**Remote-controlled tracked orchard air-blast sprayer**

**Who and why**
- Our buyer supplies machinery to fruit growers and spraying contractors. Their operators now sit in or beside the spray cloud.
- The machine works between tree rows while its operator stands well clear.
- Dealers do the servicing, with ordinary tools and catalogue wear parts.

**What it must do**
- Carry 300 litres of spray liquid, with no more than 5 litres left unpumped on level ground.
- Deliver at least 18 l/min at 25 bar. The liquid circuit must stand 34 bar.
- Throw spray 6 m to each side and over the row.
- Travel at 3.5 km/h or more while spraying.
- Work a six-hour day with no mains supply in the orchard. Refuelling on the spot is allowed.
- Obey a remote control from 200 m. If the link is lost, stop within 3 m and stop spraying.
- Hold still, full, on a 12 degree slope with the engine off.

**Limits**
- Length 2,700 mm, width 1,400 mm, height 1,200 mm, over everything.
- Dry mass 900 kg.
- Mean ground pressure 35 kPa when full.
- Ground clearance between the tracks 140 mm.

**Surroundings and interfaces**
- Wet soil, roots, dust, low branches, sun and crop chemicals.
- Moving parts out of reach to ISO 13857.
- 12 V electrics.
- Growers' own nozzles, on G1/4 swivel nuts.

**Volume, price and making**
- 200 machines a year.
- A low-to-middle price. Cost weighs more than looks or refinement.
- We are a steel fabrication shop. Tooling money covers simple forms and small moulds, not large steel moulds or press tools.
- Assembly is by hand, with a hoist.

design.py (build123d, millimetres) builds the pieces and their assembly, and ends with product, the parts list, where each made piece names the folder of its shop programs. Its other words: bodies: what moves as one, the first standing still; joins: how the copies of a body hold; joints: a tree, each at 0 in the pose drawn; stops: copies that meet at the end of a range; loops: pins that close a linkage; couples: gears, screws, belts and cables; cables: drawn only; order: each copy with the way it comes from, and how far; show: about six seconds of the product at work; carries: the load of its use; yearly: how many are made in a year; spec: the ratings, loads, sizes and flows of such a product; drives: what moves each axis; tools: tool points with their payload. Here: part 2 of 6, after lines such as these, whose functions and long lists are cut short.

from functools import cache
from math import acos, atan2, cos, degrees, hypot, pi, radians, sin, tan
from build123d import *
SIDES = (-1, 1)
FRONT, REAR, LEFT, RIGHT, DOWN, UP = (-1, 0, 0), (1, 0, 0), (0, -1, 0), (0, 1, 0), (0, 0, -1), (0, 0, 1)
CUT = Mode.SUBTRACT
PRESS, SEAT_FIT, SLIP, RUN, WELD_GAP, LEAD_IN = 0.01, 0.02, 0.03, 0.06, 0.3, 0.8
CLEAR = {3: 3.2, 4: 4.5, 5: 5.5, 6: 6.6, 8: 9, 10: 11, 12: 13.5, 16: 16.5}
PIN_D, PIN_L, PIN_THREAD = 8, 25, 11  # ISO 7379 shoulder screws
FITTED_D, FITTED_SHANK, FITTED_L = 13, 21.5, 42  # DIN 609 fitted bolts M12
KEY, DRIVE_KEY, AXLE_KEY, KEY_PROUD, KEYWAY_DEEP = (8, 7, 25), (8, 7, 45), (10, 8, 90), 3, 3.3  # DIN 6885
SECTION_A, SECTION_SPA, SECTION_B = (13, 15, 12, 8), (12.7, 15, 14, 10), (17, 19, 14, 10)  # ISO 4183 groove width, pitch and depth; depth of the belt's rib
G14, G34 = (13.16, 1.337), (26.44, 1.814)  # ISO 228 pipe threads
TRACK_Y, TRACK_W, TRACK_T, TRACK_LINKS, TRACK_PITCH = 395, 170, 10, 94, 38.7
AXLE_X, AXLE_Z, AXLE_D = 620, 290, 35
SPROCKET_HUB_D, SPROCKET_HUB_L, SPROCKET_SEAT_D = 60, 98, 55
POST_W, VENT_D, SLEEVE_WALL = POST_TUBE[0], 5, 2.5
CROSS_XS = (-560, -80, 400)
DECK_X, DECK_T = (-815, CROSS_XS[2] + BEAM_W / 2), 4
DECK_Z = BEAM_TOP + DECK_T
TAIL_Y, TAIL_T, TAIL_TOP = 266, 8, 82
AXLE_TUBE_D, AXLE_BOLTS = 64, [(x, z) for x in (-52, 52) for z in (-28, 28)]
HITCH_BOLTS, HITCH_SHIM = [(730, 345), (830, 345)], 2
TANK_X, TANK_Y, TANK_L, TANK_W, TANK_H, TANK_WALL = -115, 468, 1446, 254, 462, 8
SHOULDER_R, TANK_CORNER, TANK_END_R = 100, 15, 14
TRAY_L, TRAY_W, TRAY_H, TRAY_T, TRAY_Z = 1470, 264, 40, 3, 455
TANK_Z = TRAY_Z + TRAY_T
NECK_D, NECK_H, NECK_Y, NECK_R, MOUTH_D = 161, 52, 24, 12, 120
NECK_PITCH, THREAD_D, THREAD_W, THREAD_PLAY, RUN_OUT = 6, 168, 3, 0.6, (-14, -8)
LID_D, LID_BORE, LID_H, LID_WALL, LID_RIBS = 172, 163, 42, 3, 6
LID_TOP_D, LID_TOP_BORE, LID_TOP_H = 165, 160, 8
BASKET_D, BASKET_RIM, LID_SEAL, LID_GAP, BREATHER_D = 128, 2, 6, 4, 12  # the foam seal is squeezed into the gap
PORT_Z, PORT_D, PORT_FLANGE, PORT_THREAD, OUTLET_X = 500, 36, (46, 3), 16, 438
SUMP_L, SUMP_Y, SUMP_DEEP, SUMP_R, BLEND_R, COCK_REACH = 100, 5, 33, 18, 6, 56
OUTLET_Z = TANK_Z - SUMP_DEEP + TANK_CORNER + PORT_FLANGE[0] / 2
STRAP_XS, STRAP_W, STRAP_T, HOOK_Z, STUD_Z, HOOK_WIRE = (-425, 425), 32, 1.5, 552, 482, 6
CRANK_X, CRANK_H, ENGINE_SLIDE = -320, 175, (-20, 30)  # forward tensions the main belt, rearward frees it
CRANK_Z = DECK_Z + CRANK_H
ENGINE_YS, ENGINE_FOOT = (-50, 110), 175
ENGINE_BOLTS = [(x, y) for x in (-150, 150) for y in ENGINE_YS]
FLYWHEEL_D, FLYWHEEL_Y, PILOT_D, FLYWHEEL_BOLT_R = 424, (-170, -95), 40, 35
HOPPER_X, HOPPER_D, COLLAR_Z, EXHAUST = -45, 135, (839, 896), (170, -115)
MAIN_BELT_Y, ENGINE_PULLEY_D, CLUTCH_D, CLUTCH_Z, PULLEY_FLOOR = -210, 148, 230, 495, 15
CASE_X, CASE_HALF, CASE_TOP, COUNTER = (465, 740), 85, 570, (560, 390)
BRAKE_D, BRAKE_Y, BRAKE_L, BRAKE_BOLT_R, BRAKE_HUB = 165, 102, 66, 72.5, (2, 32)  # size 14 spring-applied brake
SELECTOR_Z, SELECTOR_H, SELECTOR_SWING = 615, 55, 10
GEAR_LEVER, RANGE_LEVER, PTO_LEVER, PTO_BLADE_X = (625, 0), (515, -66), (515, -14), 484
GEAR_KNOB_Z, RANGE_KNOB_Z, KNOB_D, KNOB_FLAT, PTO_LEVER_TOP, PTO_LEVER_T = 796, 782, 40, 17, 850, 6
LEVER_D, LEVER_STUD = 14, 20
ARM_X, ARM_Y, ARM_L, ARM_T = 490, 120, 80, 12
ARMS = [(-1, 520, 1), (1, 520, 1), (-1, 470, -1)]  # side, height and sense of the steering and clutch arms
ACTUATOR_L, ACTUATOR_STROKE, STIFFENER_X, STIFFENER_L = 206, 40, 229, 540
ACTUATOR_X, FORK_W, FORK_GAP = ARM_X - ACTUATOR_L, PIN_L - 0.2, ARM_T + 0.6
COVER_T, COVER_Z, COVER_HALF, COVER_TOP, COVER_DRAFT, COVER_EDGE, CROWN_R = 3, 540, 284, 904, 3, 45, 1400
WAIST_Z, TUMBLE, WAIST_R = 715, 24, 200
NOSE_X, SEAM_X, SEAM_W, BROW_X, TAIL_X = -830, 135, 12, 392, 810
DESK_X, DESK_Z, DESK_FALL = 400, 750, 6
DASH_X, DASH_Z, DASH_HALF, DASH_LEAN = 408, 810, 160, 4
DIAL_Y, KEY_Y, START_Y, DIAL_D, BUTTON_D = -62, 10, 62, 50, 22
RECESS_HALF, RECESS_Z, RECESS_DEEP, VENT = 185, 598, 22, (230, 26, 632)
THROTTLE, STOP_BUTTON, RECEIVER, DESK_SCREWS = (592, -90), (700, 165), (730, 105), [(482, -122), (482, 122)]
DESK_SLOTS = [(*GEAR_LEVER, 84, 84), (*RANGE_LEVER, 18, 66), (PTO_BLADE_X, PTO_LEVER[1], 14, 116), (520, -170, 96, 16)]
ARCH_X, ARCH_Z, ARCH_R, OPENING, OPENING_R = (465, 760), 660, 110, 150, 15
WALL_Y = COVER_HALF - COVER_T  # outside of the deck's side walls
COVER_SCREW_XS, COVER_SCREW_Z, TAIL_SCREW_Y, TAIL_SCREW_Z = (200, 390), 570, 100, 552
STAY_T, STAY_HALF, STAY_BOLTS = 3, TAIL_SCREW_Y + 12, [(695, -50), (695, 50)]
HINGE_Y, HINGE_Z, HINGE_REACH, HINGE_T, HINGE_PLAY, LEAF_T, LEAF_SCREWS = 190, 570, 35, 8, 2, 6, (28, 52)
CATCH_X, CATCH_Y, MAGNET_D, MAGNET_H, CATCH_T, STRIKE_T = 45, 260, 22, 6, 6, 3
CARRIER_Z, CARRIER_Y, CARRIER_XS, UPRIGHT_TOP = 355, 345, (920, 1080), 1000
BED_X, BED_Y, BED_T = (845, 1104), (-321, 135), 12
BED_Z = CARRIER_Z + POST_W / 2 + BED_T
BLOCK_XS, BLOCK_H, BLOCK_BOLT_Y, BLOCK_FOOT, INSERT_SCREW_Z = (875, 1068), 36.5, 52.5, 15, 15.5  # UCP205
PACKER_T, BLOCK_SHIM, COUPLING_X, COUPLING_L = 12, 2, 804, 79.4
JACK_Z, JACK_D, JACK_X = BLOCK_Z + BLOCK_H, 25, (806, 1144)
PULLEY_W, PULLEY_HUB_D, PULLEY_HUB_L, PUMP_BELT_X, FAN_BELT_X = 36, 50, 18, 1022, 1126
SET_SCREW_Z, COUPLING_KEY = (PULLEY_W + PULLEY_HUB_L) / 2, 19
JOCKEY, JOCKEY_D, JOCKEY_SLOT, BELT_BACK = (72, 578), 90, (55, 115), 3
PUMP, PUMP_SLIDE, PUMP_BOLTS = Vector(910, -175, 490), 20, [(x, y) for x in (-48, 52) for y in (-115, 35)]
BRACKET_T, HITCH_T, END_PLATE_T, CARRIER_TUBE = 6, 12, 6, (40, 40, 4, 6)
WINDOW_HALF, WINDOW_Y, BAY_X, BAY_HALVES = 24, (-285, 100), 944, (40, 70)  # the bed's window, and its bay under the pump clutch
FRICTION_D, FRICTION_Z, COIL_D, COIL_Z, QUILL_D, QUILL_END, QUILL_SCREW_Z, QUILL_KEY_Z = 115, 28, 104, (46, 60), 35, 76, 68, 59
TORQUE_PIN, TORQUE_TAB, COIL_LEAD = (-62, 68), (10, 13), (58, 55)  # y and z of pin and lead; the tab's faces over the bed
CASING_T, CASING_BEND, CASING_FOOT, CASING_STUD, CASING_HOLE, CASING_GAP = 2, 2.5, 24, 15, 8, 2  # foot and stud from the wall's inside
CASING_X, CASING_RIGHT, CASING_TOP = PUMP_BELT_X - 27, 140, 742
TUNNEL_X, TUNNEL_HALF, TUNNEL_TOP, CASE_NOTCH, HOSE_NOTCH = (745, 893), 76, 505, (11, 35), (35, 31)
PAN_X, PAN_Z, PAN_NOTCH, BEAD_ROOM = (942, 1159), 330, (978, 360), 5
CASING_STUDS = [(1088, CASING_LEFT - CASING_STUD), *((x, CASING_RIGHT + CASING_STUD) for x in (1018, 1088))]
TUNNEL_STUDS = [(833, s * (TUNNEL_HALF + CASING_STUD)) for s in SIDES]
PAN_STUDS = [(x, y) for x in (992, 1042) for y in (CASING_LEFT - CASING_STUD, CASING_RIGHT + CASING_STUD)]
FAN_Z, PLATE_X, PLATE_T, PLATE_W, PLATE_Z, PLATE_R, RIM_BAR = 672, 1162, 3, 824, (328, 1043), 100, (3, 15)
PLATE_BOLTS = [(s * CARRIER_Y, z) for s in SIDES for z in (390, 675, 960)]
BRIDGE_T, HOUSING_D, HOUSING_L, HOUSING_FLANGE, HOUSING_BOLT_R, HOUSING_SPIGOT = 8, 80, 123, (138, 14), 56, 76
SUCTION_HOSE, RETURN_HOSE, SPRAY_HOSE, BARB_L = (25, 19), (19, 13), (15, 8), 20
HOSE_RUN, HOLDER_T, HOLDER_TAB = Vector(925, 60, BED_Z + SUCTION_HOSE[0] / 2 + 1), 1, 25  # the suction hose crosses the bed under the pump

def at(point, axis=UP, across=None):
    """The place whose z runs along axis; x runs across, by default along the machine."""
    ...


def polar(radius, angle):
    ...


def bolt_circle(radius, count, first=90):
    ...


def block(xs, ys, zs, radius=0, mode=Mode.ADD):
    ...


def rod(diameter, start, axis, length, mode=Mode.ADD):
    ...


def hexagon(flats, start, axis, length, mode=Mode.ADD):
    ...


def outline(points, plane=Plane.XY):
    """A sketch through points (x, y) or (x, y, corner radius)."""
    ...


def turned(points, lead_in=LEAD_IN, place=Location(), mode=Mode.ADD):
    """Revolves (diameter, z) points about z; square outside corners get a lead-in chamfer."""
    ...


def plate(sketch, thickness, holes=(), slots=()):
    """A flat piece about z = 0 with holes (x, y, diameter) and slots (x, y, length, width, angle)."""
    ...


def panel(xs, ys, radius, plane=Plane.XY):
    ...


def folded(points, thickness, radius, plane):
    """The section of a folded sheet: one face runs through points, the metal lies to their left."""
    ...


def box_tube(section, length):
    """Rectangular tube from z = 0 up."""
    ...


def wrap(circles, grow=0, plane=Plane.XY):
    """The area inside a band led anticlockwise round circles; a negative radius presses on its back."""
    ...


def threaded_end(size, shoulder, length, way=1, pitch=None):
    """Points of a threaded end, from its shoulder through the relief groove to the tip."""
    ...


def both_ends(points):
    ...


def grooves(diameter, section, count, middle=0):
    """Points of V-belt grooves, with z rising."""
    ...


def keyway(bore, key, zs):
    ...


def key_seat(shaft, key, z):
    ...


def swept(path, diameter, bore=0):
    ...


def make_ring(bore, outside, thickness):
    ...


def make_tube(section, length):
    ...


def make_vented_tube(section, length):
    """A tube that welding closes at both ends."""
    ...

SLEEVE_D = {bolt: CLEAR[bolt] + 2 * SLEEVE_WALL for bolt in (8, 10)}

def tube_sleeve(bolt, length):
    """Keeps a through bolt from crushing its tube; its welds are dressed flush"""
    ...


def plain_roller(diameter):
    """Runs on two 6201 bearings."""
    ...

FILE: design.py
# ---------------------------------------------------------------- engine, transaxle and their controls

ENGINE = Vector(CRANK_X, 0, CRANK_Z)
STARTER_STUD, EARTH_STUD, ENGINE_PLUG, GOVERNOR = Vector(-232, 128, 22), Vector(-150, 200, -110), Vector(150, 205, -60), Vector(290, 171, 10)


def make_engine():
    """Horizontal single-cylinder diesel with hopper cooling, about its crank; the head points to the rear"""
    hopper, pipe = HOPPER_X - CRANK_X, (EXHAUST[0] - CRANK_X, EXHAUST[1])
    with BuildPart() as engine:
        block((-ENGINE_FOOT, ENGINE_FOOT), (-75, 135), (-CRANK_H, -150))
        block((-188, 170), (-88, 140), (-160, 128), 28)  # crankcase
        block((120, 380), (-75, 125), (-110, 105), 18)  # cylinder block
        block((372, 480), (-62, 112), (-92, 88), 14)  # head
        block((465, 555), (-45, 95), (-60, 70), 26)  # rocker cover
        extrude(wrap([(-90, -50, 85), (150, -30, 70), (-70, 60, 60)], plane=Plane.XZ.offset(-120)), -65)  # timing cover
        block((-215, 138), (-88, 165), (140, 325), 42)  # fuel tank
        for x in (-130, 70):
            block((x, x + 30), (-50, 120), (120, 150))
        rod(70, (-40, 40, 320), UP, 30)
        block((150, 385), (-78, 128), (98, 325), 24)  # water hopper
        rod(HOPPER_D, (hopper, 0, 320), UP, 35)
        rod(115, (hopper, 0, 300), UP, 60, CUT)
        rod(88, (-232, -86, -50), RIGHT, 195)  # starter and its solenoid
        rod(52, (-232, -40, 16), RIGHT, 150)
        block((-240, -170), (-86, -70), (-90, -10))
        rod(8, STARTER_STUD, LEFT, 20)
        rod(8, EARTH_STUD, LEFT, 20)
        rod(26, ENGINE_PLUG, LEFT, 25)
        rod(42, (210, 150, 10), REAR, 110)  # injection pump and run solenoid
        block((200, 260), (120, 160), (-10, 30))
        rod(48, (430, 100, 30), RIGHT, 80)  # intake and air cleaner
        rod(44, (430, 155, 30), UP, 90)
        turned([(0, 105), (110, 105), (130, 125), (130, 170), (136, 170), (136, 182), (130, 182), (130, 235), (90, 255), (0, 255)], place=Pos(430, 155))
        rod(42, (430, -50, -40), LEFT, 60)  # exhaust, silencer and tail pipe
        rod(84, (300, pipe[1], -40), REAR, 230)
        rod(36, (*pipe, -40), DOWN, 210)
        rod(32, (*pipe, -150), DOWN, 100, CUT)
        rod(55 + RUN, (0, 100, 0), LEFT, 200, CUT)  # main bearings and crank chamber
        rod(150, (0, 65.1, 0), LEFT, 80.2, CUT)
        for x, y in ENGINE_BOLTS:
            rod(12, (x, y, -CRANK_H), UP, 28, CUT)
    return engine.part


def make_water_float():
    with BuildPart() as stalk:
        rod(60, (0, 0, 0), UP, 20)
        rod(4, (0, 0, 0), UP, 175)
        with Locations((0, 0, 178)):
            Sphere(7)
    return stalk.part


def make_steam_collar():
    """Leads the hopper's steam up to the hood's opening"""
    return make_ring(HOPPER_D - 0.6, HOPPER_D + 8, COLLAR_Z[1] - COLLAR_Z[0])


def make_crankshaft():
    """Crank and flywheel; z points out of the engine's left side."""
    back, face = -FLYWHEEL_Y[1], -FLYWHEEL_Y[0]
    with BuildPart() as crank:
        turned([(0, -98), (55, -98), (55, -65), (140, -65), (140, 15), (55, 15), (55, back), (FLYWHEEL_D, back), (FLYWHEEL_D, back + 14), (FLYWHEEL_D - 14, back + 14), (FLYWHEEL_D - 14, face),
                (320, face), (300, face - 35), (170, face - 35), (150, face), (PILOT_D - SLIP, face), (PILOT_D - SLIP, face + 10), (0, face + 10)])
        for x, y in bolt_circle(FLYWHEEL_BOLT_R, 3):
            rod(10, (x, y, face), DOWN, 25, CUT)
    return crank.part


def make_engine_pulley():
    middle = FLYWHEEL_Y[0] - MAIN_BELT_Y
    with BuildPart() as pulley:
        turned([(PILOT_D, 0), (ENGINE_PULLEY_D, 0), *grooves(ENGINE_PULLEY_D, SECTION_B, 3, middle), (ENGINE_PULLEY_D, middle + 33), (100, middle + 33), (100, PULLEY_FLOOR), (PILOT_D, PULLEY_FLOOR)])
        for x, y in bolt_circle(FLYWHEEL_BOLT_R, 3):
            rod(CLEAR[10], (x, y, 0), UP, PULLEY_FLOOR, CUT)
    return pulley.part


AXLE = Vector(AXLE_X, 0, AXLE_Z)
HUB_IN = TRACK_Y - SPROCKET_HUB_L / 2
BRAKE = at((COUNTER[0], BRAKE_Y, COUNTER[1]), RIGHT)
BRAKE_BOLTS, BRAKE_KEY_Z, BRAKE_LEAD = [BRAKE * Pos(point) for point in bolt_circle(BRAKE_BOLT_R, 3, -90)], sum(BRAKE_HUB) / 2, (-BRAKE_D / 2, 0, 48)
SELECTORS = [(GEAR_LEVER, RIGHT), (RANGE_LEVER, REAR), (PTO_LEVER, REAR)]  # place and axis


def make_transaxle():
    """Split case with selector tower, brake flange and two axle tubes, about the axle"""
    front, rear, top, shaft = CASE_X[0] - AXLE_X, CASE_X[1] - AXLE_X, CASE_TOP - AXLE_Z, CLUTCH_Z - AXLE_Z
    counter, flange = (COUNTER[0] - AXLE_X, COUNTER[1] - AXLE_Z), TAIL_Y - TAIL_T / 2
    side_view = [(0, 0, 100), (rear - 25, 90, 25), (rear - 25, top - 25, 25), (front + 25, top - 25, 25), (*counter, 102)]
    with BuildPart() as case:
        extrude(wrap(side_view, plane=Plane.XZ), CASE_HALF, both=True)
        fillet([e for face in case.faces().filter_by(Axis.Y) for e in face.edges()], 6)
        extrude(wrap([(x, min(z, top - 40), r) for x, z, r in side_view], 10, Plane.XZ), 8, both=True)  # joint flange and its bolt bosses
        for x, z in [polar(102, a) for a in (-150, -90, -35)] + [(rear + 2, 85), (rear + 2, 215), (front - 7, 130)]:
            rod(20, (x, -30, z), RIGHT, 60)
        block((front + 15, 45), (-CASE_HALF + 1, CASE_HALF - 1), (top - 25, SELECTOR_Z + 20 - AXLE_Z), 5)
        rod(70, (0, 0, shaft), LEFT, -MAIN_BELT_Y - 36)
        rod(70, (0, 0, shaft), RIGHT, 100)
        rod(BRAKE_D, (counter[0], 0, counter[1]), RIGHT, BRAKE_Y)
        rod(70, (rear - 10, 0, JACK_Z - AXLE_Z), REAR, 32)
        for s in SIDES:
            turned([(0, 70), (130, 70), (130, 97), (AXLE_TUBE_D, 97), (AXLE_TUBE_D, 290), (80, 295), (80, HUB_IN - 6), (0, HUB_IN - 6)], place=at((0, 0, 0), (0, s, 0)))
            block((-68, 68), (s * (flange - 14), s * flange), (-44, 44))
            for x, z in AXLE_BOLTS:
                rod(10, (x, s * flange, z), (0, -s, 0), 14, CUT)
        extrude(wrap([(x, min(z, top - 40), r) for x, z, r in side_view], -7, Plane.XZ), CASE_HALF - 7, both=True, mode=CUT)
        rod(45 + RUN, (0, -400, 0), RIGHT, 800, CUT)
        rod(25 + RUN, (0, 95, shaft), LEFT, 400, CUT)
        rod(25 + RUN, (counter[0], -83, counter[1]), RIGHT, 200, CUT)
        for place in BRAKE_BOLTS:
            rod(8, place.position - AXLE, LEFT, 16, CUT)
        rod(JACK_D + RUN, (0, 0, JACK_Z - AXLE_Z), REAR, 200, CUT)
        for s, z, _ in ARMS:
            rod(16 + RUN, Vector(ARM_X, 0, z) - AXLE, (0, s, 0), 100, CUT)
        for x, y in STAY_BOLTS:
            rod(8, Vector(x, y, CASE_TOP) - AXLE, DOWN, 16, CUT)
        for place, axis in SELECTORS:
            pivot, neck = Vector(*place, SELECTOR_Z) - AXLE, 8 / cos(radians(SELECTOR_SWING))
            rod(24 + RUN, pivot - Vector(axis) * 12.1, axis, 24.2, CUT)
            gate = neck + 30 * tan(radians(SELECTOR_SWING))
            extrude(outline([(0, -neck), (30, -gate), (30, gate), (0, neck)], Plane(at(pivot, axis, UP))), 8.2, both=True, mode=CUT)
    return case.part


def make_clutch_pulley():
    """Input shaft with its two gears, and the grooved drum that holds the clutch; z points to the left."""
    belt, wall = -MAIN_BELT_Y, CASE_HALF - 7.1
    with BuildPart() as clutch:
        turned([(0, -94), (25, -94), (25, -wall), (36, -wall), (36, -52), (54, -52), (54, -32), (36, -32), (36, -10), (62, -10), (62, 10), (36, 10), (36, wall), (25, wall), (25, belt - 35), (CLUTCH_D, belt - 35),
                *grooves(CLUTCH_D, SECTION_B, 3, belt), (CLUTCH_D, belt + 35), (196, belt + 35), (190, belt + 30), (120, belt + 30), (90, belt + 40), (0, belt + 40)])
        for x, y in bolt_circle(80, 6):
            hexagon(13, (x, y, belt + 30), UP, 5)
    return clutch.part


def make_clutch_cap():
    with BuildPart() as cap:
        rod(56, (0, 0, 0), UP, 30)
        fillet(cap.edges().sort_by(Axis.Z)[-1], 18)
    return cap.part


def make_countershaft():
    """Change gear and the two steering pinions with their dog clutches; its right end carries the rotor of the safety brake."""
    end = -BRAKE_Y - BRAKE_HUB[1] - 2
    with BuildPart() as shaft:
        turned([(0, end), (25, end), (25, -76), (56, -76), (56, -56), (40, -56), (40, -52), (187, -52), (187, -32), (40, -32), (40, 56), (56, 56), (56, 76), (25, 76), (25, 82.9), (0, 82.9)])
        key_seat(25, KEY, -BRAKE_Y - BRAKE_KEY_Z)
    return shaft.part


def make_safety_brake():
    """Its springs grip the rotor unless its coil is fed; the lever frees it for towing"""
    with BuildPart() as brake:
        turned([(0, BRAKE_L), (BRAKE_D, BRAKE_L), (BRAKE_D, 0), (46, 0), (46, BRAKE_HUB[0] - 0.15), (128, BRAKE_HUB[0] - 0.15), (128, 12.15), (46, 12.15), (46, 40), (0, 40)])
        rod(12, (*polar(80, -45), 40), (*polar(1, -45), 0), 120)
        for x, y in bolt_circle(BRAKE_BOLT_R, 3, -90):
            rod(CLEAR[8], (x, y, 0), UP, BRAKE_L, CUT)
    return brake.part


def make_brake_rotor():
    with BuildPart() as rotor:
        turned([(25, BRAKE_HUB[0]), (124, BRAKE_HUB[0]), (124, 12), (44, 12), (44, BRAKE_HUB[1]), (25, BRAKE_HUB[1])])
        keyway(25, KEY, BRAKE_HUB)
    return rotor.part


def make_half_shaft():
    wall, end = CASE_HALF - 7.1, HUB_IN + SPROCKET_HUB_L - 1
    with BuildPart() as shaft:
        turned([(0, 3), (45, 3), (45, 58), (176, 58), (176, 76), (60, 76), (60, wall), (45, wall), (45, HUB_IN - 5.9), (52, HUB_IN - 5.9), (52, HUB_IN), (AXLE_D - SLIP, HUB_IN), (AXLE_D - SLIP, end), (16, end), (16, end + 32), (0, end + 32)])
        key_seat(AXLE_D, AXLE_KEY, TRACK_Y)
    return shaft.part


def make_take_off_shaft():
    """Bevel pinion and stub shaft; z runs rearward from above the axle."""
    wall, shoulder, end = CASE_X[1] - AXLE_X - 7.1, COUPLING_X - COUPLING_L / 2 - AXLE_X, COUPLING_X - 2 - AXLE_X
    with BuildPart() as shaft:
        turned([(0, -10), (50, -10), (50, 15), (34, 15), (34, wall), (JACK_D, wall), (JACK_D, wall + 29.2), (32, wall + 29.2), (32, shoulder), (JACK_D, shoulder), (JACK_D, end), (0, end)])
        key_seat(JACK_D, KEY, COUPLING_X - COUPLING_KEY - AXLE_X)
    return shaft.part


def make_selector():
    """Rocks about y in the transaxle's tower, between detents."""
    with BuildPart() as selector:
        rod(24, (0, -12, 0), RIGHT, 24)
        rod(16, (0, 0, 0), UP, SELECTOR_H)
        rod(22, (0, 0, SELECTOR_H), DOWN, 28)
        rod(12, (0, 0, SELECTOR_H), DOWN, LEVER_STUD + 3, CUT)
    return selector.part


LEVER_Z = SELECTOR_Z + SELECTOR_H


def hand_lever(knob_z):
    length = knob_z - KNOB_FLAT - LEVER_Z
    with BuildPart() as lever:
        turned([(0, -LEVER_STUD), *threaded_end(12, 0, LEVER_STUD, -1)[::-1], (LEVER_D, 0), (LEVER_D, length), *threaded_end(10, length, LEVER_STUD), (0, length + LEVER_STUD)], 0.4)
    return lever.part


def make_gear_lever():
    return hand_lever(GEAR_KNOB_Z)


def make_range_lever():
    return hand_lever(RANGE_KNOB_Z)


def make_take_off_lever():
    blade, top = PTO_BLADE_X - PTO_LEVER[0] - PTO_LEVER_T / 2, PTO_LEVER_TOP - LEVER_Z
    with BuildPart() as lever:
        extrude(folded([(blade, top), (blade, 0), (18, 0)], PTO_LEVER_T, PTO_LEVER_T + 2, Plane.XZ), 17, both=True)
        fillet(lever.edges().filter_by(Axis.X).group_by(Axis.Z)[-1], 14)
        rod(CLEAR[12], (0, 0, 0), UP, PTO_LEVER_T, CUT)
    return lever.part


def make_ball_knob():
    with BuildPart() as knob:
        with Locations((0, 0, KNOB_FLAT)):
            Sphere(KNOB_D / 2)
        split(bisect_by=Plane.XY)
        rod(10, (0, 0, 0), UP, 23, CUT)
    return knob.part


def make_control_arm():
    """Steering or clutch arm of the transaxle: its spindle runs in along -z, the arm along x.
    It applies its brake through a spring pack in the case, so the actuator reaches its end switch whatever the lining's wear."""
    wall = ARM_Y - CASE_HALF
    with BuildPart() as arm:
        plate(wrap([(0, 0, 15), (ARM_L, 0, 11)]), ARM_T, [(ARM_L, 0, PIN_D)])
        turned([(0, 0), (24, 0), (24, 0.1 - wall), (16, 0.1 - wall), (16, -wall - 7.1), (24, -wall - 7.1), (24, -wall - 33), (0, -wall - 33)], 0)
    return arm.part


ACTUATOR_LEAD = Vector(0, 62, 40)


def fork(z, way):
    """A clevis whose pin lies along x at z, and whose root lies that way along z."""
    extrude(outline([(-9, z + 26 * way), (-9, z - 9 * way, 8), (9, z - 9 * way, 8), (9, z + 26 * way)], Plane.YZ), FORK_W / 2, both=True)
    block((-FORK_GAP / 2, FORK_GAP / 2), (-9, 9), (z - 9 * way, z + 18 * way), mode=CUT)
    rod(PIN_D, (-FORK_W, 0, z), REAR, 2 * FORK_W, CUT)


def make_actuator():
    """Rear fork at the origin; the tube runs along z, the motor lies above it."""
    with BuildPart() as actuator:
        fork(0, 1)
        block((-22, 22), (-19, ACTUATOR_LEAD.Y), (24, 56), 7)
        rod(24, (0, 0, 40), UP, 110)
        rod(42, (0, 38, 48), UP, 88)
        rod(14 + RUN, (0, 0, 80 - ACTUATOR_STROKE / 2), UP, 120, CUT)
    return actuator.part


def make_actuator_rod():
    """Its fork screws in or out to set the arm, and is locked by a nut."""
    with BuildPart() as ram:
        fork(ACTUATOR_L, -1)
        rod(14, (0, 0, 80), UP, ACTUATOR_L - 106)
        hexagon(17, (0, 0, ACTUATOR_L - 26), DOWN, 6)
    return ram.part


PIN_ZS = sorted({z + sense * ARM_L for _, z, sense in ARMS})


def make_actuator_post():
    """Its toe stands over the deck stiffener and its heel over the rear cross member"""
    top, heel = PIN_ZS[1] - DECK_Z + 14, CROSS_XS[2] - ACTUATOR_X
    with BuildPart() as post:
        plate(outline([(-70, 0), (heel, 0), (heel, 7, 5), (14, 20, 8), (14, top, 10), (-22, top, 10), (-30, 30, 8), (-70, 20, 5)]), ARM_T, [(0, z - DECK_Z, PIN_D) for z in PIN_ZS])
    return post.part


# ---------------------------------------------------------------- tanks

def tank_body(inset=0):
    """The tank's outside, or with inset its inside. The rounded shoulder looks to -y, the sump's outlet to +y."""
    half, top, corner = TANK_W / 2 - inset, TANK_H - inset, TANK_CORNER - inset
    with BuildPart() as body:
        extrude(outline([(-half, inset, corner), (TANK_W, inset), (TANK_W, top), (-half, top, SHOULDER_R - inset)], Plane.YZ), TANK_L / 2 - inset, both=True)
        block([OUTLET_X - TANK_X + s * (SUMP_L / 2 - inset) for s in SIDES], (SUMP_Y + inset, half + 50), (inset - SUMP_DEEP, 50), SUMP_R - inset)
        fillet(body.edges(Select.NEW), BLEND_R + inset)
        split(bisect_by=Plane.XZ.offset(-half))
        fillet([e for e in body.faces().sort_by(Axis.Y)[-1].edges() if abs(e.center().X) < TANK_L / 2 - TANK_END_R], corner)
        fillet([e for face in body.faces().filter_by(Axis.X) for e in face.edges()], TANK_END_R - inset)
        rod(NECK_D - 2 * inset, (0, NECK_Y, TANK_H - 40), UP, 40 + NECK_H - inset)
        fillet(body.edges(Select.NEW), BLEND_R + inset)
        fillet(body.faces().sort_by(Axis.Z)[-1].edges(), NECK_R - inset)
    return body.part


TANK_PORTS = [((TANK_L / 2, 0, PORT_Z - TANK_Z), REAR), ((OUTLET_X - TANK_X, TANK_W / 2, OUTLET_Z - TANK_Z), RIGHT)]  # drain; outlet


def thread_turn(z, play=0):
    """One turn of the lid's square thread, rising from z; with play, the rib that runs in it."""
    with BuildPart() as turn:
        with BuildLine() as path:
            Helix(NECK_PITCH, NECK_PITCH, NECK_D / 2, (0, 0, z))
        root, crest, half = NECK_D / 2 - 1, THREAD_D / 2 - play, (THREAD_W - play) / 2
        sweep(outline([(root, z - half), (crest, z - half), (crest, z + half), (root, z + half)], Plane.XZ), path.wire(), is_frenet=True)
    return turn.part


def neck_thread(y):
    return Pos(0, y, TANK_H + NECK_H + LID_GAP) * Rot(0, 0, 90) * thread_turn(-3.75 * NECK_PITCH, THREAD_PLAY)


@cache
def tank_shell():
    """Holds 150 litres, of which the pump draws all but 2."""
    with BuildPart() as shell:
        add(tank_body())
        add(tank_body(TANK_WALL), mode=CUT)
        rod(MOUTH_D, (0, NECK_Y, TANK_H + NECK_H), DOWN, 2 * TANK_WALL, CUT)
        for point, way in TANK_PORTS:
            rod(PORT_D, point, -Vector(way), 2 * TANK_WALL, CUT)
    return shell.part


def make_left_tank():
    with BuildPart() as tank:
        add(tank_shell())
        add(neck_thread(NECK_Y))
    return tank.part


def make_right_tank():
    with BuildPart() as tank:
        mirror(tank_shell(), Plane.XZ)
        add(neck_thread(-NECK_Y))
    return tank.part


def lid_room():
    """What the moulded lid encloses, below its seal face at z = 0."""
    foot = LID_WALL - LID_H
    with BuildPart() as room:
        turned([(0, -6), (104, -6), (116, 0), (LID_TOP_BORE - 0.3, 0), (LID_TOP_BORE, 1.5 - LID_TOP_H), (LID_BORE, -LID_TOP_H), (LID_BORE + 0.6, foot + 10), (THREAD_D + 1, foot + 8), (THREAD_D + 1.5, foot), (0, foot)], 0)
    return room.part


def lid_body():
    """Dished crown, skirt and foot band; the grip ribs run up over the shoulder into the crown."""
    foot, shoulder, root = LID_WALL - LID_H, LID_WALL - LID_TOP_H, LID_TOP_BORE / 2
    ribs = [(foot, 1.4, LID_D / 2 + 5), (shoulder - 1, 1.05, LID_D / 2 + 3.5), (LID_WALL - 0.5, 0.95, LID_TOP_D / 2 - 0.5)]  # height, half width and reach
    with BuildPart() as body:
        turned([(0, -3), (101, -3), (113, LID_WALL), (LID_TOP_D - 3, LID_WALL), (LID_TOP_D, 1.5), (LID_TOP_D + 0.4, shoulder + 1), (LID_D, shoulder - 1), (LID_D + 0.6, foot + 10),
                (LID_D + 4, foot + 8), (LID_D + 4.5, foot), (0, foot)], 0)
        for k in range(LID_RIBS):
            loft([Rot(0, 0, 360 * k / LID_RIBS) * outline([(root, -w), (reach, -w), (reach, w), (root, w)], Plane.XY.offset(z)) for z, w, reach in ribs], ruled=True)
    return body.part


def make_lid():
    with BuildPart() as lid:
        add(lid_body())
        add(lid_room(), mode=CUT)
        rod(THREAD_D + 0.2, (0, 0, RUN_OUT[0]), UP, RUN_OUT[1] - RUN_OUT[0], CUT)  # the thread is turned, with a run-out
        for k in (3, 4, 5, 6):
            add(thread_turn(-k * NECK_PITCH), mode=CUT)
        rod(BREATHER_D, (0, 0, 0), DOWN, 10, CUT)
    return lid.part


def make_breather():
    """Rubber valve that snaps into the dish of the lid; it passes air both ways and holds back splashes"""
    with BuildPart() as breather:
        turned([(7, 3), (16, 3), (22, 0), (BREATHER_D + 0.4, 0), (BREATHER_D + 0.4, -LID_WALL), (BREATHER_D + 2, -LID_WALL), (9, -12), (7, -12)], 0)
    return breather.part


def make_filler_basket():
    with BuildPart() as basket:
        turned([(0, -150), (106, -150), (MOUTH_D - 1, -8), (MOUTH_D - 1, 0), (BASKET_D, 0), (BASKET_D, BASKET_RIM), (MOUTH_D - 5, BASKET_RIM), (MOUTH_D - 5, -8), (102, -148), (0, -148)], 0)
        for x in range(-32, 33, 16):
            block((x - 3, x + 3), (-35, 35), (-151, -147), mode=CUT)  # mesh
    return basket.part


def make_tank_boss():
    """Tapped G3/4, and spin-welded into the tank's wall from outside."""
    diameter, face = PORT_FLANGE
    with BuildPart() as boss:
        turned([(G34[0], face), (diameter, face), (diameter, 0), (PORT_D, 0), (PORT_D, face - PORT_THREAD), (G34[0], face - PORT_THREAD)], 0)
    return boss.part


def hose_tail(bore, point, way, ridges=1):
    """A clip sits behind the ridge at its tip; under a ferrule it has several."""
    teeth = [(d, BARB_L - 5 * k) for k in range(ridges, 0, -1) for d in (bore, bore + 1)]
    turned([(0, 0), (bore, 0), *teeth, (bore - 0.6, BARB_L), (0, BARB_L)], 0, at(point, way))


def port_fitting():
    """Flange on z = 0, G3/4 thread into the tank's boss."""
    rod(G34[0], (0, 0, 0), DOWN, PORT_THREAD)
    rod(38, (0, 0, 0), UP, 4)
    hexagon(27, (0, 0, 4), UP, 10)


def make_drain_cock():
    """Shut."""
    with BuildPart() as cock:
        port_fitting()
        turned([(0, 14), (20, 14), (20, 24), (11, 28), (9, 44), (0, 44)])
        rod(15, (0, 0, 18), DOWN, 40, CUT)
    return cock.part


COCK_PORT = ((24, 0, COCK_REACH), REAR)


def make_tank_outlet():
    """Angle cock, open. It shuts its tank off from the strainer, and its non-return flap keeps the other tank from running into it on a slope"""
    with BuildPart() as outlet:
        port_fitting()
        turned([(0, 14), (26, 14), (26, COCK_REACH - 20), (34, COCK_REACH - 16), (34, COCK_REACH + 14), (26, COCK_REACH + 18), (0, COCK_REACH + 18)])
        rod(14, (0, 0, COCK_REACH), LEFT, 26)
        block((-5, 5), (-38, -24), (COCK_REACH - 24, COCK_REACH + 24), 3)
        barb(COCK_PORT, SUCTION_HOSE, 24)
        rod(15, (0, 0, -PORT_THREAD), UP, PORT_THREAD + COCK_REACH + 9, CUT)
    return outlet.part


HOOK_Y = TRAY_W / 2 + HOOK_WIRE / 2 + 1


def make_strap():
    half, foot = TANK_W / 2, HOOK_Z - TANK_Z
    with BuildPart() as strap:
        for grow, mode in ((STRAP_T, Mode.ADD), (0, CUT)):
            y, top = half + grow, TANK_H + grow
            extrude(outline([(-y, foot), (y, foot), (y, top, TANK_CORNER + grow), (-y, top, SHOULDER_R + grow)], Plane.YZ), STRAP_W / 2, both=True, mode=mode)
        for s in SIDES:
            eye = [(s * HOOK_Y, foot, HOOK_WIRE / 2 + STRAP_T), (s * (half + 2), foot + 40, STRAP_T)]
            extrude(wrap(eye, plane=Plane.YZ), STRAP_W / 2, both=True)
            rod(HOOK_WIRE, (-STRAP_W, s * HOOK_Y, foot), REAR, 2 * STRAP_W, CUT)
    return strap.part


def make_strap_hook():
    """Wire hook in the xy plane; its bar lies on the x axis."""
    drop, bend, half = HOOK_Z - STUD_Z, 4 + HOOK_WIRE / 2, STRAP_W / 2 + 9
    with BuildPart() as hook:
        with BuildLine() as wire:
            FilletPolyline((-6, -42), (-half, 0), (half, 0), (bend, -48), (bend, -drop), radius=5)
            curl = CenterArc((0, -drop), bend, 0, -140)
            Line(curl @ 1, curl @ 1 + (curl % 1) * 38)
        swept(wire.wire(), HOOK_WIRE)
    return hook.part


SPOOL, RATCHET_TEETH = (38, 15), 11


def make_ratchet():
    """Lies on the webbing at z = 0, the spool toward +y, the handle folded down."""
    half = STRAP_W / 2 + 2
    with BuildPart() as ratchet:
        block((-half, half), (-62, 20), (0, 3))
        for s in SIDES:
            extrude(wrap([(*SPOOL, 15), (-55, 7, 7)], plane=Plane.YZ.offset(s * (half + 1))), 1.5, both=True)
            extrude(wrap([(*SPOOL, 17), (-82, 22, 8)], plane=Plane.YZ.offset(s * (half + 6))), 1.5, both=True)
            teeth = [Vector(SPOOL) + Vector(polar(radius, 360 * k / RATCHET_TEETH)) for k in range(RATCHET_TEETH) for radius in (16, 20)]
            extrude(outline([(p.X, p.Y) for p in teeth], Plane.YZ.offset(s * (half + 3.5))), 0.9, both=True)
            for y, z in ((-8, 20), (8, 19)):
                rod(7, (s * (half + 6), y, z), (s, 0, 0), 3.5)  # rivets of the pawl's guide
            block((s * (half + 3), s * (half + 13)), (-90, -40), (10, 33), 3)  # the grip's cheeks
        rod(14, (-half - 11, *SPOOL), REAR, 2 * half + 22)
        block((-half - 11, half + 11), (-96, -74), (13, 31), 6)
        block((-half - 6, half + 6), (-22, 12), (24, 28))
        block((-10, 10), (-36, -20), (22, 32), 3)
    return ratchet.part


def make_strap_tail():
    """The webbing wound on the spool, and its free end."""
    with BuildPart() as tail:
        rod(27, (-STRAP_W / 2, *SPOOL), REAR, STRAP_W)
        extrude(outline([(-STRAP_W / 2, 36), (-STRAP_W / 2, -70), (-52, -132), (-26, -148), (STRAP_W / 2, -76), (STRAP_W / 2, 36)], Plane.XY.offset(5)), STRAP_T)
        rod(14, (-STRAP_W / 2, *SPOOL), REAR, STRAP_W, CUT)
    return tail.part


# ---------------------------------------------------------------- hood and console

def inset_corners(points, inset):
    """Anticlockwise (x, y) or (x, y, radius) points moved inward, with their radii kept concentric."""
    moved = []
    for a, b, c in zip(points[-1:] + points, points, points[1:] + points[:1]):
        before, after = (Vector(0, 0, 1).cross(Vector(q[:2]) - Vector(p[:2])).normalized() for p, q in ((a, b), (b, c)))
        p = Vector(b[:2]) + (before + after) * (inset / (1 + before.dot(after)))
        moved.append((p.X, p.Y, *(r - inset if before.cross(after).Z > 0 else r + inset for r in b[2:])))
    return moved


def lean(z):
    """How far the covers' walls have leant in at height z."""
    return (z - COVER_Z) * tan(radians(COVER_DRAFT))


def desk_z(x):
    return DESK_Z - (x - DESK_X) * tan(radians(DESK_FALL))


def on_desk(x, y):
    """The place on the console's crowned desk, z pointing out of it."""
    radius = desk_z(x) - COVER_TOP + CROWN_R
    rise = (radius ** 2 - y ** 2) ** 0.5
    return at((x, y, COVER_TOP - CROWN_R + rise), (tan(radians(DESK_FALL)), y / radius, rise / radius))


SKIRT_Z = COVER_Z - 30  # the formed sheet runs on below the trim line

def cover_body(side_view, inset):
    """A side view crowned across the machine, between the tumbled side walls, with rounded edges."""
    waist, top = COVER_HALF - lean(WAIST_Z), COVER_TOP + 40
    wall = [(COVER_HALF - lean(SKIRT_Z), SKIRT_Z), (waist, WAIST_Z, WAIST_R), (waist - (top - WAIST_Z) * tan(radians(TUMBLE)), top)]
    crown = Axis((0, 0, COVER_TOP - CROWN_R), REAR)
    with BuildPart() as body:
        revolve(outline(inset_corners(side_view, inset), Plane.XZ).rotate(crown, -20), crown, 40)
        extrude(outline(inset_corners(wall + [(-p[0], *p[1:]) for p in wall[::-1]], inset), Plane.YZ), 1000, both=True, mode=Mode.INTERSECT)
        ends = [e for face in body.faces().filter_by(Axis.X) + body.faces().filter_by(Axis.Z) for e in face.edges()]
        walls = [e for face in body.faces() if abs(face.normal_at().Y) > 0.8 for e in face.edges()]
        fillet([e for e in walls if walls.count(e) == 1 and e not in ends], COVER_EDGE - inset)
    return body.part


@cache
def hood_body(inset=0):
    low, brow = SKIRT_Z - 20, COVER_TOP - 48
    return cover_body([(NOSE_X + lean(low), low), (SEAM_X + 40, low), (SEAM_X + 40, COVER_TOP), (-380, COVER_TOP, 1500), (NOSE_X + lean(brow), brow, 90)], inset)


def pocket(side_view, half, foot, inset):
    """A recess with drafted cheeks and rounded corners."""
    flare = 400 * tan(radians(COVER_DRAFT))
    with BuildPart() as recess:
        extrude(outline(inset_corners(side_view, -inset), Plane.XZ), 400, both=True)
        extrude(outline(inset_corners([(-half, foot - 50), (half, foot - 50), (half + flare, foot + 350), (-half - flare, foot + 350)], -inset), Plane.YZ), 1200, mode=Mode.INTERSECT)
        fillet(recess.edges(), 10 + inset)
    return recess.part


@cache
def console_body(inset=0):
    low, brow, foot, tail = SKIRT_Z - 20, COVER_TOP - 20, DESK_X + 60, desk_z(TAIL_X - 9)
    dash = lambda z: (DASH_X - (z - DASH_Z) * tan(radians(DASH_LEAN)), z)
    back = lambda z: (TAIL_X - RECESS_DEEP - lean(z), z)
    with BuildPart() as body:
        add(cover_body([(SEAM_X - 40, low), (TAIL_X - lean(low), low), (TAIL_X - lean(tail), tail, 52), (foot, desk_z(foot), 25), (BROW_X, brow, 50), (230, COVER_TOP, 1500), (SEAM_X - 40, COVER_TOP)], inset))
        for face, half, floor in ((dash, DASH_HALF, DESK_Z + 8), (back, RECESS_HALF, RECESS_Z)):
            x = face(floor)[0]
            add(pocket([face(floor), (x + 80, floor - 6), (x + 80, floor + 200), face(floor + 200)], half, floor, inset), mode=CUT)
            fillet(body.edges(Select.NEW), 8 - inset)
    return body.part


def end_lean(y, z):
    """How far the nose or the tail has leant in at that place."""
    return lean(COVER_TOP - CROWN_R + hypot(y, z - COVER_TOP + CROWN_R))


def on_dash(y):
    return at((DASH_X, y, DASH_Z), (cos(radians(DASH_LEAN)), 0, sin(radians(DASH_LEAN))))


def z_of(place):
    return Plane(place).z_dir


WALL_OUT, WALL_UP = polar(1, COVER_DRAFT)
SIDE_STUDS = [(Vector(x, s * (COVER_HALF - lean(COVER_SCREW_Z)), COVER_SCREW_Z), Vector(0, s * WALL_OUT, WALL_UP)) for s in SIDES for x in COVER_SCREW_XS]
TAIL_SCREWS = [(Vector(TAIL_X - end_lean(TAIL_SCREW_Y, TAIL_SCREW_Z), s * TAIL_SCREW_Y, TAIL_SCREW_Z), Vector(WALL_OUT, 0, WALL_UP)) for s in SIDES]
HINGE_X = NOSE_X + end_lean(HINGE_Y, HINGE_Z) + HINGE_REACH / WALL_OUT
LEAF_Y = HINGE_Y - (HINGE_T + HINGE_PLAY) / 2
NOSE_Z = HINGE_Z + HINGE_REACH * WALL_UP
NOSE_SCREWS = [(Vector(NOSE_X + end_lean(LEAF_Y - y, NOSE_Z), s * (LEAF_Y - y), NOSE_Z), Vector(-WALL_OUT, 0, WALL_UP)) for s in SIDES for y in LEAF_SCREWS]
CONSOLE_HOLES = [(CLEAR[6], *screw) for screw in SIDE_STUDS + TAIL_SCREWS] + [(d, place.position, z_of(place)) for d, place in (
    (DIAL_D, on_dash(DIAL_Y)), (BUTTON_D + 0.5, on_dash(KEY_Y)), (BUTTON_D + 0.5, on_dash(START_Y)), (BUTTON_D + 0.5, on_desk(*STOP_BUTTON)), (BUTTON_D + 0.5, on_desk(*RECEIVER)),
    (CLEAR[8], on_desk(*THROTTLE)), *((CLEAR[6], on_desk(*screw)) for screw in DESK_SCREWS))]
HOOD_END = SEAM_X - SEAM_W / 2 - 3


def hood_opening():
    return panel((HOPPER_X - OPENING / 2, HOPPER_X + OPENING / 2), (-OPENING / 2, OPENING / 2), OPENING_R, Plane.XY.offset(COVER_TOP - 20))


def console_windows():
    """Sketches on planes just inside the wall, each with the depth that it is cut outward."""
    slots = [panel((x - a / 2, x + a / 2), (y - b / 2, y + b / 2), min(a, b) / 2 - 0.5, Plane.XY.offset(desk_z(x) - 20)) for x, y, a, b in DESK_SLOTS]
    arch = outline([(ARCH_X[0], COVER_Z - 10), (ARCH_X[1], COVER_Z - 10), (ARCH_X[1], ARCH_Z, ARCH_R), (ARCH_X[0], ARCH_Z, ARCH_R)], Plane.XZ.offset(COVER_HALF - 14))
    vent = panel((-VENT[0] / 2, VENT[0] / 2), (VENT[2] - VENT[1] / 2, VENT[2] + VENT[1] / 2), 6, Plane.YZ.offset(TAIL_X - RECESS_DEEP - 12))
    return [(slot, 26) for slot in slots] + [(arch, 15), (vent, 12)]


def make_hood():
    with BuildPart() as hood:
        add(hood_body())
        add(hood_body(COVER_T), mode=CUT)
        block((NOSE_X - 10, HOOD_END), (-400, 400), (COVER_Z, 1000), mode=Mode.INTERSECT)
        extrude(hood_opening(), 30, mode=CUT)
        for point, way in NOSE_SCREWS:
            rod(CLEAR[6], point + way * 2, -way, 8, CUT)
    return hood.part


def make_console():
    with BuildPart() as console:
        add(console_body())
        add(console_body(COVER_T), mode=CUT)
        block((SEAM_X + SEAM_W / 2, TAIL_X + 10), (-400, 400), (COVER_Z, 1000), mode=Mode.INTERSECT)
        for window, depth in console_windows():
            extrude(window, depth, mode=CUT)
        for diameter, point, way in CONSOLE_HOLES:
            rod(diameter, point + way * 2, -way, 8, CUT)
    return console.part


def make_seam_trim():
    """Rubber T-section on the console's front edge; the hood shuts on its lip."""
    with BuildPart() as trim:
        for inset, half in ((-2.5, SEAM_W / 2), (COVER_T, 20)):
            with BuildPart():
                add(hood_body(inset))
                add(hood_body(COVER_T + 3), mode=CUT)
                block((SEAM_X - half, SEAM_X + half), (-400, 400), (COVER_Z, 1000), mode=Mode.INTERSECT)
    return trim.part


def make_console_stay():
    """Origin on the transaxle's top face."""
    half, foot = STAY_HALF, TAIL_SCREW_Z - 11
    wall = lambda z: (TAIL_X - COVER_T - end_lean(half, z) - AXLE_X, z - CASE_TOP)
    front = STAY_BOLTS[0][0] - 15 - AXLE_X
    with BuildPart() as stay:
        extrude(folded([wall(foot), wall(CASE_TOP + STAY_T), (front, STAY_T)], STAY_T, STAY_T, Plane.XZ), half, both=True)
        chamfer(stay.edges().filter_by(Axis.Z).group_by(Axis.X)[0], 45)
        for x, y in STAY_BOLTS:
            rod(CLEAR[8], (x - AXLE_X, y, 0), UP, STAY_T, CUT)
        for point, way in TAIL_SCREWS:
            rod(CLEAR[6], point - Vector(AXLE_X, 0, CASE_TOP), -way, 10, CUT)
    return stay.part


def make_hinge_post():
    """About the hinge pin. The hood's edge swings into its throat, and the open hood lies on its horn."""
    foot = DECK_Z - HINGE_Z
    with BuildPart() as post:
        plate(outline([(-15, foot), (85, foot), (85, 13, 25), (-13, 13, 12), (-13, -13, 12), (53, -13, 8), (53, -54, 8), (-55, -54, 6), (-55, -HINGE_REACH, 4), (-95, -HINGE_REACH, 4), (-95, -70, 10), (-15, -120, 20)]), HINGE_T, [(0, 0, PIN_D + 0.2)])
    return post.part


def make_hinge_leaf():
    """The pin is the z axis; the long leg lies against the inside of the hood's nose."""
    nose = COVER_T - HINGE_REACH
    with BuildPart() as leaf:
        extrude(folded([(nose, LEAF_SCREWS[1] + 12), (nose, 0), (14, 0)], LEAF_T, LEAF_T + 2, Plane.XZ), 18, both=True)
        fillet(leaf.edges().filter_by(Axis.Z).group_by(Axis.X)[-1], 12)
        rod(6, (0, 0, 0), UP, LEAF_T, CUT)
        for z in LEAF_SCREWS:
            rod(6, (nose, 0, z), REAR, LEAF_T, CUT)
    return leaf.part


def make_magnet_lug():
    """Origin on the magnet's axis; +x is welded to the deck's wall."""
    wall = WALL_Y - DECK_T - CATCH_Y
    with BuildPart() as lug:
        plate(outline([(-14, -15, 8), (wall, -15), (wall, 15), (-14, 15, 8)]), CATCH_T, [(0, 0, 4)])
    return lug.part


def make_hood_magnet():
    with BuildPart() as magnet:
        turned([(0, -CATCH_T), (4, -CATCH_T), (4, 0), (MAGNET_D, 0), (MAGNET_D, MAGNET_H), (0, MAGNET_H)], 0.4)
    return magnet.part


def make_hood_strike():
    """Bonded inside the hood's wall, which stands at +x; the origin lies on the magnet."""
    wall = lambda z: (COVER_HALF - COVER_T / WALL_OUT - lean(COVER_Z + z) - CATCH_Y, z)
    with BuildPart() as strike:
        extrude(folded([(-14, 0), wall(0), wall(45)], STRIKE_T, STRIKE_T, Plane.XZ), 25, both=True)
    return strike.part


def make_console_stud():
    """Its flat head is bonded to the console, so the nut is worked from inside alone."""
    with BuildPart() as stud:
        turned([(0, -20), (6, -20), (6, 0), (23, 0), (23, 1.2), (0, 1.2)], 0.4)
    return stud.part


SWITCH_L = 48


def make_dial():
    """Coolant thermometer, with its scale and needle."""
    with BuildPart() as dial:
        turned([(0, -SWITCH_L), (DIAL_D - 2, -SWITCH_L), (DIAL_D - 2, 0), (64, 0), (60, 9), (52, 9), (50, 4), (0, 4)])
        for angle in range(-30, 211, 30):
            rod(1.5, (*polar(17, angle), 4), (*polar(1, angle), 0), 6)
        rod(2, (0, 0, 4), (*polar(1, 105), 0), 16)
    return dial.part


def panel_switch(head):
    """M22 barrel behind the panel, with the given head in front of it."""
    turned([(0, -SWITCH_L), (BUTTON_D - 2, -SWITCH_L), (BUTTON_D - 2, -16), (BUTTON_D, -15), (BUTTON_D, 0), (30, 0), *head])


def make_key_switch():
    with BuildPart() as switch:
        panel_switch([(30, 10), (0, 10)])
        block((-2, 2), (-12, 12), (8, 38), 1.5)
    return switch.part


def make_start_button():
    with BuildPart() as button:
        panel_switch([(30, 10), (20, 10), (20, 16), (32, 16), (32, 23), (22, 27), (0, 27)])
    return button.part


def make_stop_button():
    with BuildPart() as button:
        panel_switch([(30, 10), (20, 10), (20, 18), (40, 18), (40, 26), (26, 31), (0, 31)])
    return button.part


def make_hand_throttle():
    with BuildPart() as throttle:
        turned([(0, -16), (8, -16), (8, 0), (22, 0), (22, 10), (44, 10), (44, 26), (18, 26), (18, 34), (30, 34), (30, 42), (0, 42)])
        block((-7, 7), (0, 72), (17, 27), 4)
        rod(10, (0, 0, 16), LEFT, 38)
    return throttle.part


# ---------------------------------------------------------------- fan carrier, jack shaft and pulleys

UPRIGHT_X = PLATE_X - POST_W / 2
CARRIER_IN = CARRIER_Y - POST_W / 2


def make_hitch_lug():
    """Origin where it meets the carrier's front tube; its toe reaches under that tube."""
    root, half = CARRIER_XS[0] - POST_W / 2, POST_W / 2 - 3
    front = HITCH_BOLTS[0][0] - 25 - root
    with BuildPart() as lug:
        plate(outline([(front, -40, 10), (POST_W, -40, 10), (POST_W, -POST_W / 2), (0, -POST_W / 2), (0, half), (front, half, 10)]), HITCH_T, [(x - root, z - CARRIER_Z, FITTED_D) for x, z in HITCH_BOLTS])
    return lug.part


def make_hitch_shim():
    """Fills the gap that lets the lug in; picked from 1 to 3 thick"""
    half = (HITCH_BOLTS[1][0] - HITCH_BOLTS[0][0]) / 2
    with BuildPart() as shim:
        plate(panel((-half - 19, half + 19), (-22, 22), 5), HITCH_SHIM, [(s * half, 0, CLEAR[12]) for s in SIDES])
    return shim.part


def make_carrier_front():
    return make_tube(CARRIER_TUBE, 2 * CARRIER_Y + POST_W)


def make_carrier_cross():
    return make_vented_tube(CARRIER_TUBE, 2 * CARRIER_IN)


def make_carrier_arm():
    return make_vented_tube(CARRIER_TUBE, UPRIGHT_X - CARRIER_XS[0] - POST_W)


def make_upright():
    foot = CARRIER_Z - POST_W / 2
    with BuildPart() as upright:
        box_tube(CARRIER_TUBE, UPRIGHT_TOP - foot)
        for _, z in PLATE_BOLTS[:3]:
            rod(SLEEVE_D[8], (-POST_W, 0, z - foot), REAR, 2 * POST_W, CUT)
    return upright.part


def make_upright_sleeve():
    return tube_sleeve(8, POST_W)


def make_bearing_bridge():
    with BuildPart() as bridge:
        plate(panel((-CARRIER_IN, CARRIER_IN), (-72, 72), 4), BRIDGE_T, [(0, 0, 56)] + [(x, y, CLEAR[10]) for x, y in bolt_circle(HOUSING_BOLT_R, 4, 45)])
    return bridge.part


def make_pump_bed():
    """Carries the pump on slots, the two pillow blocks and the guards; its nose is the floor under the coupling.
    The pump's pulleys and clutch dip into its window. Origin under the pump's crank."""
    shift = lambda x, y: (x - PUMP.X, y - PUMP.Y)
    rounded = lambda corners, radius=8: [(*shift(x, y), radius) for x, y in corners]
    (front, rear), (left, right), near, far = BED_X, BED_Y, PUMP_BELT_X - WINDOW_HALF, PUMP_BELT_X + WINDOW_HALF
    nose, half, ear, (deep, notch) = TUNNEL_X[0], TUNNEL_HALF + CASING_FOOT, CASING_RIGHT + CASING_FOOT, CASE_NOTCH
    edge = rounded([(nose, -half), (front, -half), (front, left), (rear, left), (rear, ear), (PAN_X[0], ear), (PAN_X[0], right), (front, right), (front, half), (nose, half)])
    edge += rounded([(nose, notch), (nose + deep, notch), (nose + deep, -notch), (nose, -notch)], 4)
    window = [(near, WINDOW_Y[0]), (far, WINDOW_Y[0]), (far, WINDOW_Y[1]), (near, WINDOW_Y[1]), (near, BAY_HALVES[1]), (BAY_X, BAY_HALVES[0]), (BAY_X, -BAY_HALVES[0]), (near, -BAY_HALVES[1])]
    holes = [(*shift(x, s * BLOCK_BOLT_Y), 10) for x in BLOCK_XS for s in SIDES] + [(*shift(HOSE_RUN.X + HOLDER_TAB, HOSE_RUN.Y), CLEAR[6])]
    holes += [(*shift(x, y), 6) for x, y in (*CASING_STUDS, *TUNNEL_STUDS, *PAN_STUDS, (PUMP_BELT_X - TORQUE_PIN[1], TORQUE_PIN[0]))]
    with BuildPart() as bed:
        plate(outline(edge), BED_T, holes, [(x, y, PUMP_SLIDE + CLEAR[10], CLEAR[10], 90) for x, y in PUMP_BOLTS])
        extrude(outline(rounded(window)), BED_T, both=True, mode=CUT)
    return bed.part


def make_jockey_post():
    """The jockey slides in at the open end of the slot, and along it to tension the belt."""
    height, (near, far) = JOCKEY[1] - BED_Z, JOCKEY_SLOT
    with BuildPart() as post:
        plate(outline([(near - 20, 0), (far + 20, 0), (far + 20, height + 26, 12), (near - 20, height + 26, 12)]), BED_T, slots=[(far, height, 2 * (far - near) + 12.5, 12.5, 0)])
    return post.part


def make_jockey_pulley():
    """Presses on the back of the fan belt's slack run."""
    return plain_roller(JOCKEY_D)


def block_seat(thickness):
    with BuildPart() as seat:
        plate(panel((-19, 19), (-70, 70), 4), thickness, [(0, s * BLOCK_BOLT_Y, CLEAR[12]) for s in SIDES])
    return seat.part


def make_block_packer():
    """With the front one, its shim and the clutch's torque pin drawn out, the pump belt passes over the coupling and under that pillow block."""
    return block_seat(PACKER_T)


def make_block_shim():
    """Picked from 1 to 3 thick to bring the jack shaft level with the take-off; the blocks' wide holes line it up sideways"""
    return block_seat(BLOCK_SHIM)


def make_pillow_block():
    """UCP205, about its shaft, which runs along z."""
    with BuildPart() as housing:
        block((-70, 70), (-BLOCK_H, BLOCK_FOOT - BLOCK_H), (-19, 19))
        extrude(wrap([(0, 0, 34.5), (-35, -25, 4), (35, -25, 4)]), 12, both=True)
        turned(both_ends([(52.1, 8.55), (34.1, 8.55), (34.1, 20), (0, 20)]), 0, mode=CUT)
        for s in SIDES:
            rod(13, (s * BLOCK_BOLT_Y, 0, 0), LEFT, BLOCK_H, CUT)
    return housing.part


def make_pillow_insert():
    with BuildPart() as insert:
        turned([(JACK_D, -14), (34, -14), *both_ends([(52, 8.5), (34, 8.5)]), (34, 20), (JACK_D, 20)], 0.5)
        rod(6, (0, 0, INSERT_SCREW_Z), RIGHT, 20, CUT)
    return insert.part


def make_chain_coupling():
    with BuildPart() as coupling:
        turned(both_ends([(77, 12), (PULLEY_HUB_D, 12), (PULLEY_HUB_D, COUPLING_L / 2), (JACK_D, COUPLING_L / 2)]))
        keyway(JACK_D, KEY, (-COUPLING_L / 2, COUPLING_L / 2))
        for s in SIDES:
            rod(8, (0, 0, s * COUPLING_KEY), REAR, PULLEY_HUB_D, CUT)
        for x, y in bolt_circle(33, 16):
            rod(5, (x, y, -14), UP, 28)
    return coupling.part


JACK_KEY_XS = {KEY: [COUPLING_X + COUPLING_KEY, PUMP_BELT_X - QUILL_KEY_Z], DRIVE_KEY: [FAN_BELT_X - PULLEY_HUB_L / 2]}


def make_jack_shaft():
    length = JACK_X[1] - JACK_X[0]
    with BuildPart() as shaft:
        turned([(0, 0), (JACK_D, 0), (JACK_D, length), (0, length)])
        for key, xs in JACK_KEY_XS.items():
            for x in xs:
                key_seat(JACK_D, key, x - JACK_X[0])
    return shaft.part


def pulley(diameter, section, bore, set_screw):
    """Two grooves about z = 0, the hub toward +z. Without a set screw the hub ends in a nose for a bearing's inner ring."""
    half, end = PULLEY_W / 2, PULLEY_W / 2 + PULLEY_HUB_L
    nose = [(PULLEY_HUB_D, end)] if set_screw else [(PULLEY_HUB_D, end - 5), (40, end)]
    with BuildPart() as wheel:
        turned([(bore, -half), (diameter, -half), *grooves(diameter, section, 2), (diameter, half), (PULLEY_HUB_D, half), *nose, (bore, end)])
        keyway(bore, KEY, (-half, end))
        if set_screw:
            rod(8, (0, 0, SET_SCREW_Z), REAR, PULLEY_HUB_D / 2, CUT)
    return wheel.part
